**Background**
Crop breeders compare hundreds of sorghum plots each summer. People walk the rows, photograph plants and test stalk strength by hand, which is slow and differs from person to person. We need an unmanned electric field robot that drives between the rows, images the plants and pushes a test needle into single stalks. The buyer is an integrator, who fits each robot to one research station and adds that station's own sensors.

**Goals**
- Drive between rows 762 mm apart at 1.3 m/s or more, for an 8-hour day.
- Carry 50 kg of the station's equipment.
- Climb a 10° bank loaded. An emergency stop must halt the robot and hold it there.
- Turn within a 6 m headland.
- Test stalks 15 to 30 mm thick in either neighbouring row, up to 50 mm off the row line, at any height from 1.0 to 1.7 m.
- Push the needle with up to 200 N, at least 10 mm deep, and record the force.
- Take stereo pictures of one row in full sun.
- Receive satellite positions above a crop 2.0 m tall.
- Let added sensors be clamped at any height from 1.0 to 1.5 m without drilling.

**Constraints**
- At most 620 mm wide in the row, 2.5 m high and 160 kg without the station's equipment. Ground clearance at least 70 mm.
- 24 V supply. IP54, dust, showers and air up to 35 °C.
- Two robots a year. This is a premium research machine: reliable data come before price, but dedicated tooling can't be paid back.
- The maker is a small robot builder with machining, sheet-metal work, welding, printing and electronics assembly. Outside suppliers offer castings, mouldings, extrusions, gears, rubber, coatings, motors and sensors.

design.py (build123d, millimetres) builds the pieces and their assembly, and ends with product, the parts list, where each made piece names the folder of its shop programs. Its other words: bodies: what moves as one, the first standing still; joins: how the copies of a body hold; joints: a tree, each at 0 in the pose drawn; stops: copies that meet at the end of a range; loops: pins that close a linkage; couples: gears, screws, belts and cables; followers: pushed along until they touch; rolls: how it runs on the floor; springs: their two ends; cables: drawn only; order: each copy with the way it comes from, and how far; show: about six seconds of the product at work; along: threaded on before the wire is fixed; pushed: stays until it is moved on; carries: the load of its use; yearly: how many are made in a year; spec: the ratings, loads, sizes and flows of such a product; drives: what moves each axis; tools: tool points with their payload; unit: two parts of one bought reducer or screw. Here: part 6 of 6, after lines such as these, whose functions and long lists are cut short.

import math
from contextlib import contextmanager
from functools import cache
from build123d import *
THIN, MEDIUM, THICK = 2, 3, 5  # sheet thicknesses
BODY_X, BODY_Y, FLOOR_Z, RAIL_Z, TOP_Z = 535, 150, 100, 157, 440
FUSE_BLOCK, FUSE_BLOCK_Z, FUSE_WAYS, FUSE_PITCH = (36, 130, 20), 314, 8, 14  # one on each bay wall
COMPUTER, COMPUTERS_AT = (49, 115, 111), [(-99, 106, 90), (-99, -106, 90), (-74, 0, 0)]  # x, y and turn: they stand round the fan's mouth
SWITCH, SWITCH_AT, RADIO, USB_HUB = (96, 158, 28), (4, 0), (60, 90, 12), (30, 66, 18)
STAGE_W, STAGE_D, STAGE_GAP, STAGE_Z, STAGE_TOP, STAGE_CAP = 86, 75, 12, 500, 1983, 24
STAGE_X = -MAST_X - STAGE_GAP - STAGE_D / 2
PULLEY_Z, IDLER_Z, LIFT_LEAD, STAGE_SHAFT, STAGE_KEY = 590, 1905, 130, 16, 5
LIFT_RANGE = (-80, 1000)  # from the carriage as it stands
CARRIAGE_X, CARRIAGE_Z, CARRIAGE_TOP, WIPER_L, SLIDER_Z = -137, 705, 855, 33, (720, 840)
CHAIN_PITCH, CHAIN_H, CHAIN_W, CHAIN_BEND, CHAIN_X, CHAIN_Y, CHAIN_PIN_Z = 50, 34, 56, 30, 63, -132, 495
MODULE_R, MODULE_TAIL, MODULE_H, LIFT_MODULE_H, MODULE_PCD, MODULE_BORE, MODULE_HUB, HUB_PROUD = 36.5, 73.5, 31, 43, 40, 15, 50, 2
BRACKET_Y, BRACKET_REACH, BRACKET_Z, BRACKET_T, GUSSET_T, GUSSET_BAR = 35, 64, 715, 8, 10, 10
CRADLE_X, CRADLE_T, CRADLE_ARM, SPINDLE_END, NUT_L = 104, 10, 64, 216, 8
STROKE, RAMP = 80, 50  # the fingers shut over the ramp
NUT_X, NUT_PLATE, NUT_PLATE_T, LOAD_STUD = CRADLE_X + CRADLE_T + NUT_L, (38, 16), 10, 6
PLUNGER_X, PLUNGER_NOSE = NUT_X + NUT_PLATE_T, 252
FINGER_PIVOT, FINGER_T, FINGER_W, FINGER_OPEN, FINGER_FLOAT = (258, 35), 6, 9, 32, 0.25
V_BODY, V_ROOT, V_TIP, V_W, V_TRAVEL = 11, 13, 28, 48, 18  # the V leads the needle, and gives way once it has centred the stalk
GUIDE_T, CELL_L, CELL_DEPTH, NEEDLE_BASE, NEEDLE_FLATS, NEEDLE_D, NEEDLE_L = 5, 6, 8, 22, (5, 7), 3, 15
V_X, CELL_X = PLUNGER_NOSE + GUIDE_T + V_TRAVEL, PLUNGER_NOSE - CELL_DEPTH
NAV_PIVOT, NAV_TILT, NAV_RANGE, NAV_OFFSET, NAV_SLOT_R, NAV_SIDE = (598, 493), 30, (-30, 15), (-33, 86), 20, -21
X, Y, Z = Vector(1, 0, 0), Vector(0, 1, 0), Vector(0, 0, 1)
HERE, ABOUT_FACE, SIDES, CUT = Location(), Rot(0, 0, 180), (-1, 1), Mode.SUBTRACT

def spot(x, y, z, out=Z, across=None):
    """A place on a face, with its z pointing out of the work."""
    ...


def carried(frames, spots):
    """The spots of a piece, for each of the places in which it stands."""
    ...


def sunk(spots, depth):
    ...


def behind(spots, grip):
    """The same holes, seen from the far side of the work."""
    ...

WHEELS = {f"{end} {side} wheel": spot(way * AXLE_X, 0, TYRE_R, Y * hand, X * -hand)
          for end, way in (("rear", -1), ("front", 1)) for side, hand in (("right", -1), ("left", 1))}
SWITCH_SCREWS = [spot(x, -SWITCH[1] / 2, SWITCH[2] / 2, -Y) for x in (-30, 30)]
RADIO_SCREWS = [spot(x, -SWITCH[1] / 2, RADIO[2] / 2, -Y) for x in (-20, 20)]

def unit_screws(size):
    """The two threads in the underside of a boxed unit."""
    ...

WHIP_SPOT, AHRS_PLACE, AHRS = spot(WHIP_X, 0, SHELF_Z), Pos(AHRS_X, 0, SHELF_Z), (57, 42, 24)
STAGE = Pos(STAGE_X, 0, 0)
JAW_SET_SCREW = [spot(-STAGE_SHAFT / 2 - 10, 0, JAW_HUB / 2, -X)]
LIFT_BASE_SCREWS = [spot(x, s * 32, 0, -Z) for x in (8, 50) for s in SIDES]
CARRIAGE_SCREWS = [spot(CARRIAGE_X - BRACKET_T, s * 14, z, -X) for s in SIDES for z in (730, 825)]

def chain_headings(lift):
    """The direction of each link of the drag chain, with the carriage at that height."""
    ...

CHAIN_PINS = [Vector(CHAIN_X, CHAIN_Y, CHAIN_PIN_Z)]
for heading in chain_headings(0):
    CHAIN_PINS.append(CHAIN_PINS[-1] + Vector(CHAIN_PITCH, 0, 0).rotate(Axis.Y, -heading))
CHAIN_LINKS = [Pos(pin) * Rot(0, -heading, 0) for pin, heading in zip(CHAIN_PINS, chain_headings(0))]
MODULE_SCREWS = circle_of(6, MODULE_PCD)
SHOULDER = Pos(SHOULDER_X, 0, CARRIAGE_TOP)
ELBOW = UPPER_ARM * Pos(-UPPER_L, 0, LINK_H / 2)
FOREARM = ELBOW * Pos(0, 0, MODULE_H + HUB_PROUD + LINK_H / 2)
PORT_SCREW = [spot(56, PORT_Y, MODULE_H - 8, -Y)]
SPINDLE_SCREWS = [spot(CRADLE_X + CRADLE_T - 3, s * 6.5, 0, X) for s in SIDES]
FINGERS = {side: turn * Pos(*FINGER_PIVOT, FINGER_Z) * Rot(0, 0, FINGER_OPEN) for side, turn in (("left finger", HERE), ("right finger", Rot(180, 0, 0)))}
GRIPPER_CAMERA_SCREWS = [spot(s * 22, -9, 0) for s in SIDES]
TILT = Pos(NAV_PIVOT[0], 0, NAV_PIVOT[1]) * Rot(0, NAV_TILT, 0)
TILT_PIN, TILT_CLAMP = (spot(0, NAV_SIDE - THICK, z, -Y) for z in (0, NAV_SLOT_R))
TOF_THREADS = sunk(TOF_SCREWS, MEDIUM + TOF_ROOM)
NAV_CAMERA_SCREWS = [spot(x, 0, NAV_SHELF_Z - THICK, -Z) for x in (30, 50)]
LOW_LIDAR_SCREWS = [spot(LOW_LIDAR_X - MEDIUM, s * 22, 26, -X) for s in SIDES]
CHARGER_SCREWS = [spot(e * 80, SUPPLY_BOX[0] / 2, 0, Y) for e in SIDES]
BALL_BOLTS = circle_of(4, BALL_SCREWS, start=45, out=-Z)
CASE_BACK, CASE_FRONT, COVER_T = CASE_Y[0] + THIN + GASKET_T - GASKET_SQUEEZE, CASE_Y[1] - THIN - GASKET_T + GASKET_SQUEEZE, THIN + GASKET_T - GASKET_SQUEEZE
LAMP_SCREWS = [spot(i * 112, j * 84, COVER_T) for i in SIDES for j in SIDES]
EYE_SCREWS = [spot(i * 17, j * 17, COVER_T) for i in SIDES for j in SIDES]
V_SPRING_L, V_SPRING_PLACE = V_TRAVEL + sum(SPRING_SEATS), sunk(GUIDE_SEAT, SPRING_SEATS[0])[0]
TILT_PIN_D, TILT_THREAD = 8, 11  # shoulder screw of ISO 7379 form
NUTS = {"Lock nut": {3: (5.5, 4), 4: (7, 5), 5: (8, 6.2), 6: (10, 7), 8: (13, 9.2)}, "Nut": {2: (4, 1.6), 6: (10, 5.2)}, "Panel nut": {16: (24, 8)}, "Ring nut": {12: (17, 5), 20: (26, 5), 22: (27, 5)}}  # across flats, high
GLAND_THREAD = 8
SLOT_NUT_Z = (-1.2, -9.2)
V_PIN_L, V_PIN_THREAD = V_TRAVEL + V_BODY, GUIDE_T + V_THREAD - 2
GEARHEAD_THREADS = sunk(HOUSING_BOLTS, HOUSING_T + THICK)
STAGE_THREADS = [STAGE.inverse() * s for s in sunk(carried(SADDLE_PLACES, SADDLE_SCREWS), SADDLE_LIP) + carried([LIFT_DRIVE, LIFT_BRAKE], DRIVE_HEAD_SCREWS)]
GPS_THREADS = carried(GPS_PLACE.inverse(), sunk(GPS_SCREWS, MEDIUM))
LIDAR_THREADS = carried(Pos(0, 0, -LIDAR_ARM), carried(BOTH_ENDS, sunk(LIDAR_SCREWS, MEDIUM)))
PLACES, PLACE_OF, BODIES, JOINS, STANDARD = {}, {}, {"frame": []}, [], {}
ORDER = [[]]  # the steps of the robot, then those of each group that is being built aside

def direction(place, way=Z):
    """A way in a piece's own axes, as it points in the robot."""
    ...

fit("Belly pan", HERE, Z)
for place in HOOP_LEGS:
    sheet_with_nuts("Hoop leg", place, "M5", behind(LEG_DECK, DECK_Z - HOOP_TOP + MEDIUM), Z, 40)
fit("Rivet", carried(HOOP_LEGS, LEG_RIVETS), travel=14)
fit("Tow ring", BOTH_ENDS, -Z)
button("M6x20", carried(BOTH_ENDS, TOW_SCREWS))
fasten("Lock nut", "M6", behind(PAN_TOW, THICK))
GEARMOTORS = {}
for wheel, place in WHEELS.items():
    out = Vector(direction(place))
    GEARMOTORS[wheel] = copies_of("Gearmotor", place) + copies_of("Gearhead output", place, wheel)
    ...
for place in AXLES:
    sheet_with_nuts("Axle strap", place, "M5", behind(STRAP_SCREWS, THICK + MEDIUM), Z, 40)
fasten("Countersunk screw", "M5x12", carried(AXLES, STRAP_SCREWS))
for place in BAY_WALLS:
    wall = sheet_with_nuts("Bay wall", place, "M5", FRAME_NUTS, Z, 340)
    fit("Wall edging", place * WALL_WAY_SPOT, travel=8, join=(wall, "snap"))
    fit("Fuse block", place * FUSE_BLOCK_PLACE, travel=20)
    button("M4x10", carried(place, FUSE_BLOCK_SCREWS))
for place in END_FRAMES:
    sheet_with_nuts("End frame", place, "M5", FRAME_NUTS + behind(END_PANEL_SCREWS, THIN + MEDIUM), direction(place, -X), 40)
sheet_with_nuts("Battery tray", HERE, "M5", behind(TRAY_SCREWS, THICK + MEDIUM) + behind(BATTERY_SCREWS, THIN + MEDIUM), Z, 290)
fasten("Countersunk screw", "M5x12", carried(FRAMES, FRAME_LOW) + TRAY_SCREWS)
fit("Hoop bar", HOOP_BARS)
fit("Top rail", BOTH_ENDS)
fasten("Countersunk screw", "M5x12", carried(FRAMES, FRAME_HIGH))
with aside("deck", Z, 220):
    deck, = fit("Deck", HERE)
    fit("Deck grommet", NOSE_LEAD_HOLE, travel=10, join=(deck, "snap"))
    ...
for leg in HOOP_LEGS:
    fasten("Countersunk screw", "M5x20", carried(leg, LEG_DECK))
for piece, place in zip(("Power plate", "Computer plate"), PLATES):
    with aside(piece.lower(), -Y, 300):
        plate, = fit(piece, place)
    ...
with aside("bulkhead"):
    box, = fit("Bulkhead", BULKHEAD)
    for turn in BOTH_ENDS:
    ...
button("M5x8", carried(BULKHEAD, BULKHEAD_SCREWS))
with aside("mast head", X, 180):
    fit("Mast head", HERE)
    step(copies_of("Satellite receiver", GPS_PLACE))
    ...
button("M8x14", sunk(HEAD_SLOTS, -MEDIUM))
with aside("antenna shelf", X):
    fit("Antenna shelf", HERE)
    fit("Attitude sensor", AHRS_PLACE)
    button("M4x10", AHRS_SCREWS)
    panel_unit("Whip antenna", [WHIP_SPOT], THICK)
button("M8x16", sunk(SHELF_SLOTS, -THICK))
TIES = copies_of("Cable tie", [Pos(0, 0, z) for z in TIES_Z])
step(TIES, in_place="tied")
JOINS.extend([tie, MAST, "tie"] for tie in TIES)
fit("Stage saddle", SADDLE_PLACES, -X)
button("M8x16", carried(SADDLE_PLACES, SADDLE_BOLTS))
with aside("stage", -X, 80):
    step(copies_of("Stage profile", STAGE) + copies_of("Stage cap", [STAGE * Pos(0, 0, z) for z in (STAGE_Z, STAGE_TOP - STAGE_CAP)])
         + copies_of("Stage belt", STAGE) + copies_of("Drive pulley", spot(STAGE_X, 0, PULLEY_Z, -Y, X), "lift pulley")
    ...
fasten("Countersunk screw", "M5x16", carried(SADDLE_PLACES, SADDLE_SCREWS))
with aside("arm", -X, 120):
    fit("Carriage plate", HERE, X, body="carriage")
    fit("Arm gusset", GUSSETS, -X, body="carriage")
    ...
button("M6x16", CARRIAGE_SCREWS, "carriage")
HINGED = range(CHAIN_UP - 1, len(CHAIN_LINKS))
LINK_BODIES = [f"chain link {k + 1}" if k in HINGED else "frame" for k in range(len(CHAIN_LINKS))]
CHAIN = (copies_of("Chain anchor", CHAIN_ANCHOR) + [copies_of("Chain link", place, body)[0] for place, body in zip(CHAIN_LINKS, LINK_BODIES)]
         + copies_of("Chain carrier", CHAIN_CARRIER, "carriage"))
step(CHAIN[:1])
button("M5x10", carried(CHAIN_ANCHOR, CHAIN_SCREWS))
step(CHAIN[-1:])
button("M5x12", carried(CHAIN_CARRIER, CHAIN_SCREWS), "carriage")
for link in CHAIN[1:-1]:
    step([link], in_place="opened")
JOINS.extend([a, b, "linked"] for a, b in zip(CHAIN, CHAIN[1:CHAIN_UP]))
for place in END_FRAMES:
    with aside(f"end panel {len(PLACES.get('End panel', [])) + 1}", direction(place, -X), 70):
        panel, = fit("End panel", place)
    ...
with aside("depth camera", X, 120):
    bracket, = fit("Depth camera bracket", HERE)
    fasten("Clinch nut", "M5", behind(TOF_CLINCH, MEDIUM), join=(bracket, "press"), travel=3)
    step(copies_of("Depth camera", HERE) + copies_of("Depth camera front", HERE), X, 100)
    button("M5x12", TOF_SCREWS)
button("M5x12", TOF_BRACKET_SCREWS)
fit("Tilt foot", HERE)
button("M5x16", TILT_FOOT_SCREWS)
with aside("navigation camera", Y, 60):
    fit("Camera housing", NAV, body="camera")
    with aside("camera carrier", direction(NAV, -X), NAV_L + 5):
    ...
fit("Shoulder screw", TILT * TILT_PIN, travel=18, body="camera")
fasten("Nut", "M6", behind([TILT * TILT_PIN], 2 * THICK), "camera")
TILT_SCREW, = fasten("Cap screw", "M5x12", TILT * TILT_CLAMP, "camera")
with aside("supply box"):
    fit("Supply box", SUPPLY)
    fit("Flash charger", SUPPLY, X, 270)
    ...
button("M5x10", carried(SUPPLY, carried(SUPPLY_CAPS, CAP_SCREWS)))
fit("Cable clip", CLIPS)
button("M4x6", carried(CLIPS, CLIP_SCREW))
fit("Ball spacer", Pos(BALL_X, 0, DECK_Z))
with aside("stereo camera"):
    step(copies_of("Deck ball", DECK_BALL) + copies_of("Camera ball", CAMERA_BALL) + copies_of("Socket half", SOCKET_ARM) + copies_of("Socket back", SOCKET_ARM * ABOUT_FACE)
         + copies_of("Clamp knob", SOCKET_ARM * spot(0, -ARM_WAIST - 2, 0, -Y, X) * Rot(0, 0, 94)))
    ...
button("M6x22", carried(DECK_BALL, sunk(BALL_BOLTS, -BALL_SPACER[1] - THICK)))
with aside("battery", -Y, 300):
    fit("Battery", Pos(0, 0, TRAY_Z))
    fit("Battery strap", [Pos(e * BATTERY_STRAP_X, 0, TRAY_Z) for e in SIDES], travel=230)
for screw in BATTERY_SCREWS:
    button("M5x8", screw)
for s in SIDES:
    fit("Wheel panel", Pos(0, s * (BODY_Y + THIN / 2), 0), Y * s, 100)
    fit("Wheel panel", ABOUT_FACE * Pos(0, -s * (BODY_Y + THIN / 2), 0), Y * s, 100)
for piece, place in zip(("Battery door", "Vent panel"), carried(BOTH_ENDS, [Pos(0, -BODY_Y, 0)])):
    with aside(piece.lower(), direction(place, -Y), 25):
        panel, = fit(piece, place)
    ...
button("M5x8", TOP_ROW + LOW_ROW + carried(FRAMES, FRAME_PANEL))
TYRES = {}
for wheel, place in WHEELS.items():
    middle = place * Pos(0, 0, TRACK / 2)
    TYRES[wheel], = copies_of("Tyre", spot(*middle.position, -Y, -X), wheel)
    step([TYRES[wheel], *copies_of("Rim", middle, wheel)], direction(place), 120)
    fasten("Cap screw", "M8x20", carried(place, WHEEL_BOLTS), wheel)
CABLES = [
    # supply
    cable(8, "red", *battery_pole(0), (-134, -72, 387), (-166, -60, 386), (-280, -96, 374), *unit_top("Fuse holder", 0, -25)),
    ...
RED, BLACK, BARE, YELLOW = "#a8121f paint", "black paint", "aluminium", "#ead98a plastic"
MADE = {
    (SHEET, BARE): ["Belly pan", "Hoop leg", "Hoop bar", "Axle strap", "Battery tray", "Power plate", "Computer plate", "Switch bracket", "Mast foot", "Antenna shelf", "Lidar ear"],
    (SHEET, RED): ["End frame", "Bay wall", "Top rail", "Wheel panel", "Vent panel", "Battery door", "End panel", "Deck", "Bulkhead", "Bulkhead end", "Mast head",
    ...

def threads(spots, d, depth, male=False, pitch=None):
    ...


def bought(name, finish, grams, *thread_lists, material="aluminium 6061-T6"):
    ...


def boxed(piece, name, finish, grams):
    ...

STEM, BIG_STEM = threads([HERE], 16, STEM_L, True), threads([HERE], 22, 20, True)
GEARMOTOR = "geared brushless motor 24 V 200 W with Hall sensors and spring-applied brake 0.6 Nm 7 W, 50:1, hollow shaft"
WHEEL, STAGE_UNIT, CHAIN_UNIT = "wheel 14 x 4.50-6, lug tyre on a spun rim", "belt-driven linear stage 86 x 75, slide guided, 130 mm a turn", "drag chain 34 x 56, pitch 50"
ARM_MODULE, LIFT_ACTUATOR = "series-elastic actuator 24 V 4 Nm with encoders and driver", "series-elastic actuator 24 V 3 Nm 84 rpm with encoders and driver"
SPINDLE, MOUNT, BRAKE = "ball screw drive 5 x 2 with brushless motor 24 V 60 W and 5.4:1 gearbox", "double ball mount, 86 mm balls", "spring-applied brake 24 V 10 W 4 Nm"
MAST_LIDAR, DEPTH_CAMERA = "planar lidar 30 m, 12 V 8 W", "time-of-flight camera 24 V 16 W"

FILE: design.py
MODULE_THREADS = threads(behind(MODULE_SCREWS, 0), 5, 12), threads(PORT_SCREW, 3, 8)
BOUGHT = {
    **{piece: {"bought": name, "finish": "blackened steel" if piece.startswith("Cap") else "stainless steel"} for piece, name in STANDARD.items()},
    "Rivet": {"bought": "RIVET 5x8", "finish": BARE},
    "Tapping screw": {"bought": "TAPPING 2.9x13", "finish": "stainless steel"},
    "Cam pin": {"bought": "ISO2338 5x22"},
    "Bearing outer ring": {"bought": "BEARING 6205"},
    "Bearing inner ring": {"bought": "BEARING 6205"},
    "Lip seal": bought("radial lip seal 32 x 47 x 7", "black rubber", 12, material="rubber NBR"),
    "Key": bought("parallel key DIN 6885 B 8 x 7 x 56", "steel", 25, material="steel C45"),
    "Lift key": bought("parallel key DIN 6885 B 5 x 5 x 20", "steel", 4, material="steel C45"),
    "Coupling hub": bought("jaw coupling hub, size 19, bore 16 with keyway", BARE, 70, threads(sunk(JAW_SET_SCREW, -2), 5, 12)),
    "Coupling spider": bought("jaw coupling spider, size 19, 92 Shore A, 10 Nm", "yellow plastic", 8, material="TPU"),
    "Slot nut": bought("slot nut M8, 1.5 inch series", "zinc steel", 16, threads([spot(0, 0, SLOT_NUT_Z[0])], 8, 8), material="mild steel S235"),
    **{f"Ring nut M{d}": bought(f"panel nut M{d} x 1.5", "zinc steel", d // 2, threads([spot(0, 0, high)], d, high, pitch=1.5), material="mild steel S235") for d, (_, high) in NUTS["Ring nut"].items()},
    "Gland M12": {"bought": "GLAND M12", "finish": "black plastic"},
    "Gland M20": bought("cable gland M20 x 1.5, 6 to 12 mm", "black plastic", 12, threads([HERE], 20, GLAND_THREAD, True, 1.5), material="PA6"),
    "Shoulder screw": bought("shoulder screw 8 x 5.5, M6, ISO 7379 form", "stainless steel", 9, threads([spot(0, 0, -THICK)], 6, TILT_THREAD, True), material="stainless steel 304"),
    "V pin": bought("precision shoulder screw 5 x 29, M4", "stainless steel", 7, threads([HERE], 4, V_PIN_THREAD, True), material="stainless steel 304"),
    "Tow ring": bought("bolt-on tow ring", "zinc steel", 130, material="mild steel S235"),
    "Tyre": bought(WHEEL, "#35322f rubber", 3300, material="rubber NR"),
    "Rim": bought(WHEEL, "polished aluminium", 620),
    "Gearmotor": bought(GEARMOTOR, "dark grey paint", 5800, threads(GEARHEAD_THREADS, 8, 16)),
    "Gearhead output": bought(GEARMOTOR, "steel", 700, material="steel C45"),
    "Battery": bought("lithium iron phosphate battery 24 V 100 Ah with protection board and thermistor", "dark blue plastic", 25000, material="ABS"),
    "Battery strap": bought("bolt-down battery strap, 38 mm webbing with cam buckle", "black fabric", 110, material="webbing"),
    **boxed("Main converter", "DC-DC converter 24 V to 12 V 500 W", "black paint", 700),
    **boxed("Payload converter", "isolated DC-DC converter 24 V to 12 V 200 W", BARE, 350),
    **boxed("Arm converter", "DC-DC converter 24 V to 24 V 200 W", BARE, 220),
    **boxed("Logic converter", "DC-DC converter 24 V to 5 V 50 W", BARE, 130),
    **boxed("Contactor", "contactor 24 V 100 A with coil diode and mirror contact", "grey plastic", 350),
    **boxed("Precharge relay", "precharge relay 24 V with 10 ohm 25 W resistor and 0.3 s timer", "black plastic", 70),
    **boxed("Safety relay", "two-channel safety relay 24 V 6 A with monitored manual reset and feedback loop", "yellow plastic", 150),
    **boxed("Brake relay", "Ethernet relay module 24 V with watchdog, two 2 A outputs with coil diodes and two inputs", "grey plastic", 110),
    "Fuse block": bought("blade fuse block, eight ways with link bar, 32 V 30 A", "black plastic", 110, threads(unit_screws(FUSE_BLOCK), 4, 8), material="PBT-GF30"),
    "USB hub": bought("sealed four-port USB 3 hub with 12 V at each port, 12 V 24 W", "black paint", 70, threads(unit_screws(USB_HUB), 4, 8)),
    **boxed("Fuse holder", "bolt-down fuse holder with 100 A fuse", "black plastic", 90),
    **boxed("Terminal rail", "terminal blocks 100 A with blade fuses 2 to 30 A, on a 35 mm rail", "grey plastic", 300),
    "Computer": bought("mini computer 12 V 45 W, 16 GB, 1 TB", BARE, 620, threads(unit_screws(COMPUTER), 4, 8)),
    "Network switch": bought("eight-port gigabit switch 5 V 4 W", "dark grey paint", 400, threads(SWITCH_SCREWS, 3, 7)),
    "Radio modem": bought("900 MHz radio modem 5 V 3 W", "green plastic", 70, threads(RADIO_SCREWS, 3, 7)),
    "Body fan": bought("fan 80 x 25, 12 V 6 W, 30 l/s, 100 Pa, with thermostat", "black plastic", 110, material="PBT-GF30"),
    "Camera fan": bought("fan 60 x 15, IP55, 12 V 1 W", "black plastic", 35, material="PBT-GF30"),
    "Body fan guard": bought("finger guard 80 mm", "black plastic", 14, material="PA6"),
    "Fan guard": bought("finger guard 60 mm", "black plastic", 8, material="PA6"),
    "Panel socket": bought("sealed keyed panel socket M16 with plug, data and 24 V 10 A", "black plastic", 30, STEM, material="PA6"),
    "Power socket": bought("sealed keyed panel socket M16 with plug, two poles, 63 V 20 A", "black plastic", 34, STEM, material="PA6"),
    "Antenna socket": bought("sealed coaxial panel socket M16 with plug, 50 ohm", "black plastic", 30, STEM, material="PA6"),

    "Flash socket": bought("sealed metal socket with plug for 11 mm cable, MIL-DTL-5015 size 18, 700 V 23 A, with earth pin and interlock pair", "#8a7350 paint", 130),
    "Data socket": bought("sealed metal socket with plug, size 14, USB 3 and 12 V 5 A", "#8a7350 paint", 70),
    "Charge socket": bought("sealed flange socket with cap, 29 V 20 A", "black plastic", 45, material="PA6"),
    "Capped socket": bought("sealed panel socket M16 with cap", "black plastic", 25, STEM, material="PA6"),
    "Push button": bought("sealed latching push-button switch 16 mm, IP67, 24 V 3 A", "stainless steel", 16, STEM, material="stainless steel 304"),
    "Reset button": bought("sealed momentary push-button switch 16 mm, IP67, 24 V 3 A", "stainless steel", 16, STEM, material="stainless steel 304"),
    "Stop button": bought("emergency stop switch 22 mm, IP67, two normally closed contacts, 24 V 6 A", "red plastic", 45, BIG_STEM, material="PA6"),
    "Isolator": bought("battery isolator switch 22 mm, IP67, 24 V 100 A", "black plastic", 90, BIG_STEM, material="PA6"),
    "Rocker switch": bought("sealed snap-in rocker switch with boot and panel gasket, IP67, 24 V 6 A", "black plastic", 8, material="PA6"),
    "Flash charger": bought("potted xenon flash charger 12 V 150 W, 330 V output with interlock and bleeder", BARE, 1800, threads(sunk(CHARGER_SCREWS, THIN), 4, 8)),
    **{piece: bought(name, "black rubber", 2, material="rubber EPDM") for piece, name in (
        ("Case grommet", "grommet for a 12 mm hole in 2 mm"), ("Lead grommet", "membrane grommet for a 12 mm hole in 3 mm, 6 mm lead"),
        ("Arm grommet", "membrane grommet for a 12 mm hole in 3 mm, 3.5 mm lead"),
        ("Plate grommet", "grommet for a 20 mm hole in 3 mm"), ("Deck grommet", "grommet for a 20 mm hole in 5 mm"))},
    "Deck edging": bought("edge grommet strip for 5 mm, with a raised lip", "black rubber", 30, material="rubber EPDM"),
    "Wall edging": bought("edge grommet strip for 3 mm", "black rubber", 12, material="rubber EPDM"),
    "Cable clip": bought("cushioned P-clip 12 mm", "#c8502a rubber", 8, material="stainless steel 304"),
    "Lead clip": bought("P-clip 3.5 mm", "white plastic", 1, material="PA6"),
    "Cable tie": bought("hook-and-loop cable tie", "black fabric", 4, material="webbing"),
    "Stage profile": bought(STAGE_UNIT, BARE, 8200, threads(STAGE_THREADS, 5, 10)),
    "Stage cap": bought(STAGE_UNIT, "#1f4fa8 plastic", 90, material="PA6"),
    "Stage belt": bought(STAGE_UNIT, "black rubber", 300, material="TPU"),
    "Drive pulley": bought(STAGE_UNIT, "steel", 500, material="steel C45"),
    "Idler pulley": bought(STAGE_UNIT, "steel", 350, material="steel C45"),
    "Stage carriage": bought(STAGE_UNIT, BARE, 1100, threads(carried(STAGE.inverse(), sunk(CARRIAGE_SCREWS, BRACKET_T)), 6, 12)),
    "Stage wiper": bought(STAGE_UNIT, "#1f4fa8 plastic", 40, material="PA6"),
    "Brake": bought(BRAKE, "steel", 330, material="mild steel S235"),
    "Brake hub": bought(BRAKE, "steel", 80, material="mild steel S235"),
    "Lift module case": bought(LIFT_ACTUATOR, RED, 400, *MODULE_THREADS, threads(LIFT_BASE_SCREWS, 4, 8)),
    "Lift module output": bought(LIFT_ACTUATOR, BARE, 70, threads(MODULE_SCREWS, 5, 12)),
    "Arm module case": bought(ARM_MODULE, RED, 275, *MODULE_THREADS),
    "Arm module output": bought(ARM_MODULE, BARE, 60, threads(MODULE_SCREWS, 5, 12)),
    **{piece: bought(CHAIN_UNIT, "black plastic", 36, material="PA6") for piece in ("Chain anchor", "Chain link", "Chain carrier")},
    **{piece: bought("capsule slip ring 15 mm, USB 2.0 and 24 V 5 A", "black plastic", 7, material="PA6") for piece in ("Slip ring", "Slip ring rotor")},
    "Spindle motor": bought(SPINDLE, "black paint", 85, threads(sunk(SPINDLE_SCREWS, CRADLE_T - 3), 2, 4), material="stainless steel 304"),
    "Ball screw": bought(SPINDLE, "steel", 20, material="bearing steel 100Cr6"),
    "Ball nut": bought(SPINDLE, "steel", 12, threads([spot(0, 0, NUT_PLATE_T)], 10, NUT_PLATE_T, True), material="bearing steel 100Cr6"),
    "Gripper driver": bought("brushless motor driver module 24 V 3 A with USB hub", "green plastic", 12, material="FR4"),
    "Load cell": bought("miniature in-line load cell 500 N, 2 mV/V, M3", "stainless steel", 5, threads([HERE], 3, LOAD_STUD, True), threads([spot(0, 0, CELL_L + 3.5)], 3, 3.5, True), material="stainless steel 304"),
    "Gripper camera": bought("stereo camera, 30 mm baseline, USB 5 V 2 W", "black plastic", 15, threads(GRIPPER_CAMERA_SCREWS, 2, 5)),
    "Satellite receiver": bought("RTK satellite receiver with antenna, 12 V 3 W", "white plastic", 520, threads(GPS_THREADS, 4, 9), material="ASA"),
    "Mast lidar": bought(MAST_LIDAR, "black plastic", 190, threads(LIDAR_THREADS, 3, 7), material="PC"),
    "Mast lidar cap": bought(MAST_LIDAR, "#d9571c plastic", 20, material="PC"),
    "Low lidar": bought("planar lidar 10 m, 12 V 4 W", "#5a4a38 plastic", 250, threads(sunk(LOW_LIDAR_SCREWS, MEDIUM), 3, 7), material="PC"),
    "Attitude sensor": bought("attitude and heading sensor, USB 5 V 0.5 W", "#e85a1e paint", 55, threads(unit_screws(AHRS), 4, 8)),
    "Whip antenna": bought("collinear whip antenna 900 MHz", "black plastic", 180, threads([HERE], 16, 24, True), material="stainless steel 304"),
    "Rod antenna": bought("omnidirectional antenna 2.4 GHz", "black plastic", 220, STEM, material="PVC"),
    "Link radio": bought("2.4 GHz Ethernet radio 24 V 7 W", "light grey plastic", 180, STEM, material="ASA"),
    "Navigation camera": bought("Ethernet colour camera with 4.5 mm lens, 12 V 3 W", "black paint", 130, threads(sunk(NAV_CAMERA_SCREWS, THICK), 3, 6)),
    "Depth camera": bought(DEPTH_CAMERA, "#1f6fc4 paint", 1200, threads(TOF_THREADS, 5, 10)),
    "Depth camera front": bought(DEPTH_CAMERA, "black plastic", 200, material="PC"),
    **{piece: bought(MOUNT, "black rubber", 620, threads(BALL_BOLTS, 6, 10)) for piece in ("Deck ball", "Camera ball")},
    **{piece: bought(MOUNT, "#1d1c24 paint", 850) for piece in ("Socket half", "Socket back")},
    "Clamp knob": bought(MOUNT, "black plastic", 200),
    "Flash ring": bought("xenon flash ring, 16 sealed lamps, 330 V, with opto-isolated trigger input", "#f2e9a0 plastic", 700, threads(sunk(LAMP_SCREWS, COVER_T), 3, 8), material="PC"),
    "Stereo camera": bought("machine-vision camera with sealed lens tube and strobe output, USB 5 V 4 W", "black paint", 260, threads(sunk(EYE_SCREWS, COVER_T), 3, 8)),
}


def hinge(name, on_body, place, axis=Z, moves=None, **words):
    return {"name": name, "type": "hinge", "on": on_body, "moves": moves or name, "at": list(place.position), "axis": list(axis), **words}


def chain_bends(lift):
    now, drawn = chain_headings(lift), chain_headings(0)
    return {f"chain {k + 1}": now[k] - now[k - 1] - drawn[k] + drawn[k - 1] for k in HINGED}


def lifting(heights):
    rolling = [joint for joint, bend in chain_bends(heights[-1]).items() if bend]
    return [{"move": {"lift": z, **{joint: chain_bends(z)[joint] for joint in rolling}}, "seconds": 0.5, "steady": True} for z in heights]


DRAWN = chain_headings(0)

product = {
    "name": "Crop-phenotyping field robot",
    "yearly": 2,
    "pieces": {**{piece: {"folder": piece.lower().replace(" ", "_").replace("-", "_"), "material": material, "finish": finish}
                  for (material, finish), pieces in MADE.items() for piece in pieces}, **BOUGHT},
    "bodies": BODIES,
    "joins": JOINS,
    "joints": [
        *[hinge(wheel, "frame", place * Pos(0, 0, BODY_Y), Y) for wheel, place in WHEELS.items()],
        {"name": "lift", "type": "slide", "on": "frame", "moves": "carriage", "at": [STAGE_X - STAGE_D / 2, 0, sum(SLIDER_Z) / 2], "axis": [0, 0, 1], "range": list(LIFT_RANGE)},
        hinge("lift pulley", "frame", Pos(STAGE_X, 0, PULLEY_Z), Y),
        hinge("lift idler", "frame", Pos(STAGE_X, 0, IDLER_Z), Y),
        hinge("shoulder", "carriage", SHOULDER * Pos(0, 0, MODULE_H), moves="upper arm", range=[-95, 95], after={"elbow": 170}),
        hinge("elbow", "upper arm", ELBOW * Pos(0, 0, MODULE_H), moves="forearm", range=[0, 300]),  # 120 past straight; beyond that the open fingers near the drag chain
        {"name": "plunger", "type": "slide", "on": "forearm", "moves": "plunger", "at": list((FOREARM * Pos(PLUNGER_NOSE - 30, 0, 0)).position), "axis": [1, 0, 0], "range": [0, STROKE]},
        {"name": "V-block", "type": "slide", "on": "plunger", "moves": "V-block", "at": list((FOREARM * Pos(V_X, 0, 0)).position), "axis": [1, 0, 0], "range": [-V_TRAVEL, 0]},
        hinge("spindle", "forearm", FOREARM * Pos(CRADLE_X, 0, 0), X),
        *[hinge(side, "forearm", FOREARM * place, direction(place, -Z), range=[-1, FINGER_OPEN + 1]) for side, place in FINGERS.items()],
        hinge("camera tilt", "frame", TILT * TILT_PIN, Y, "camera", range=list(NAV_RANGE), holds_by=[TILT_SCREW, "Tilt foot-1"]),
        *[hinge(f"chain {k + 1}", LINK_BODIES[k - 1], CHAIN_LINKS[k], -Y, LINK_BODIES[k], limp=True,
                range=[DRAWN[k - 1] - DRAWN[k] - 4, DRAWN[k - 1] - DRAWN[k] + CHAIN_BEND + 4]) for k in HINGED],
    ],
    "stops": [
        *[{"joint": "lift", "at": z, "between": ["Stage carriage-1", "Stage profile-1"]} for z in LIFT_RANGE],
        {"joint": "plunger", "at": 0, "between": ["Ball nut-1", "Motor cradle-1"]},
        {"joint": "plunger", "at": STROKE, "between": ["Plunger-1", "Cam pin-1"]},
        {"joint": "V-block", "at": 0, "between": ["V-block-1", "V pin-1"]},
        {"joint": "V-block", "at": -V_TRAVEL, "between": ["V-block-1", "Needle guide-1"]},
        *[{"joint": "camera tilt", "at": angle, "between": [TILT_SCREW, "Tilt foot-1"]} for angle in NAV_RANGE],
    ],
    "springs": [{"copy": "V spring-1", "from": ["plunger", list((FOREARM * V_SPRING_PLACE).position)], "to": ["V-block", list((FOREARM * V_SPRING_PLACE * Pos(0, 0, V_SPRING_L)).position)]}],
    "loops": [{"between": [LINK_BODIES[-1], "carriage"], "at": list(CHAIN_PINS[-1]), "axis": [0, 1, 0]}],
    "couples": [
        {"follows": "lift pulley", "drive": "lift", "ratio": 360 / LIFT_LEAD, "between": ["Drive pulley-1", "Stage carriage-1"], "belt": "Stage belt-1"},
        {"follows": "lift idler", "drive": "lift pulley", "between": ["Idler pulley-1", "Drive pulley-1"], "belt": "Stage belt-1"},
        {"follows": "spindle", "drive": "plunger", "ratio": -180, "between": ["Ball screw-1", "Ball nut-1"], "unit": True},
    ],
    "followers": [{"joint": side, "between": [f"Cam pin-{k + 1}", "Plunger-1"], "pushed": True} for k, side in enumerate(FINGERS)],
    "rolls": {"along": [1, 0, 0], "wheels": [[wheel, tyre] for wheel, tyre in TYRES.items()]},
    "drives": [
        *[{"joint": wheel, "by": pair, "rated": 27, "peak": 40, "speed": 480, "brake": True} for wheel, pair in GEARMOTORS.items()],
        # Lift and plunger find their zero by running gently onto their lower stops.
        {"joint": "lift", "by": LIFT_MOTOR, "rated": 145, "peak": 338, "speed": 180, "brake": True},
        {"joint": "shoulder", "by": SHOULDER_MOTOR, "rated": 4, "peak": 7, "speed": 190},
        {"joint": "elbow", "by": ELBOW_MOTOR, "rated": 4, "peak": 7, "speed": 190},
        # 200 N at the needle asks 280 N of the screw, with the V's spring and the friction of the cam tracks, for a fraction of a second in each test.
        {"joint": "plunger", "by": PLUNGER_MOTOR, "rated": 210, "peak": 400, "speed": 90},
    ],
    "tools": [{"on": "Needle-1", "at": list((FOREARM * Pos(CELL_X + CELL_L + NEEDLE_BASE + NEEDLE_L, 0, 0)).position), "payload_kg": 0.5}],
    "carries": [{"on": ["Deck-1"], "newtons": 490}],
    "cables": CABLES,
    "order": ORDER[0],
    "show": [
        {"move": {"roll": 600}, "seconds": 1.2},
        *lifting((100, 200, 300, 400)),
        {"move": {"elbow": 40}, "seconds": 0.4},
        {"move": {"shoulder": 48, "elbow": 222}, "seconds": 1.1},
        {"move": {"plunger": STROKE - V_TRAVEL}, "seconds": 0.7},
        {"move": {"plunger": STROKE, "V-block": -V_TRAVEL}, "seconds": 0.3},
        {"move": {"plunger": STROKE - V_TRAVEL, "V-block": 0}, "seconds": 0.3},
        {"move": {"plunger": 0}, "seconds": 0.7},
        {"move": {"shoulder": 0, "elbow": 40}, "seconds": 0.8},
        {"move": {"elbow": 0, "roll": 900}, "seconds": 0.8},
    ],
    "spec": {"grams": 140000, "size": [None, 559, 2243], "volts": 24, "ip": 54, "run_hours": 8,
             "work": [{"drive": "plunger", "by": "motor", "out": "plunger", "travel": STROKE, "newtons": 200, "rated": 210}]},
}
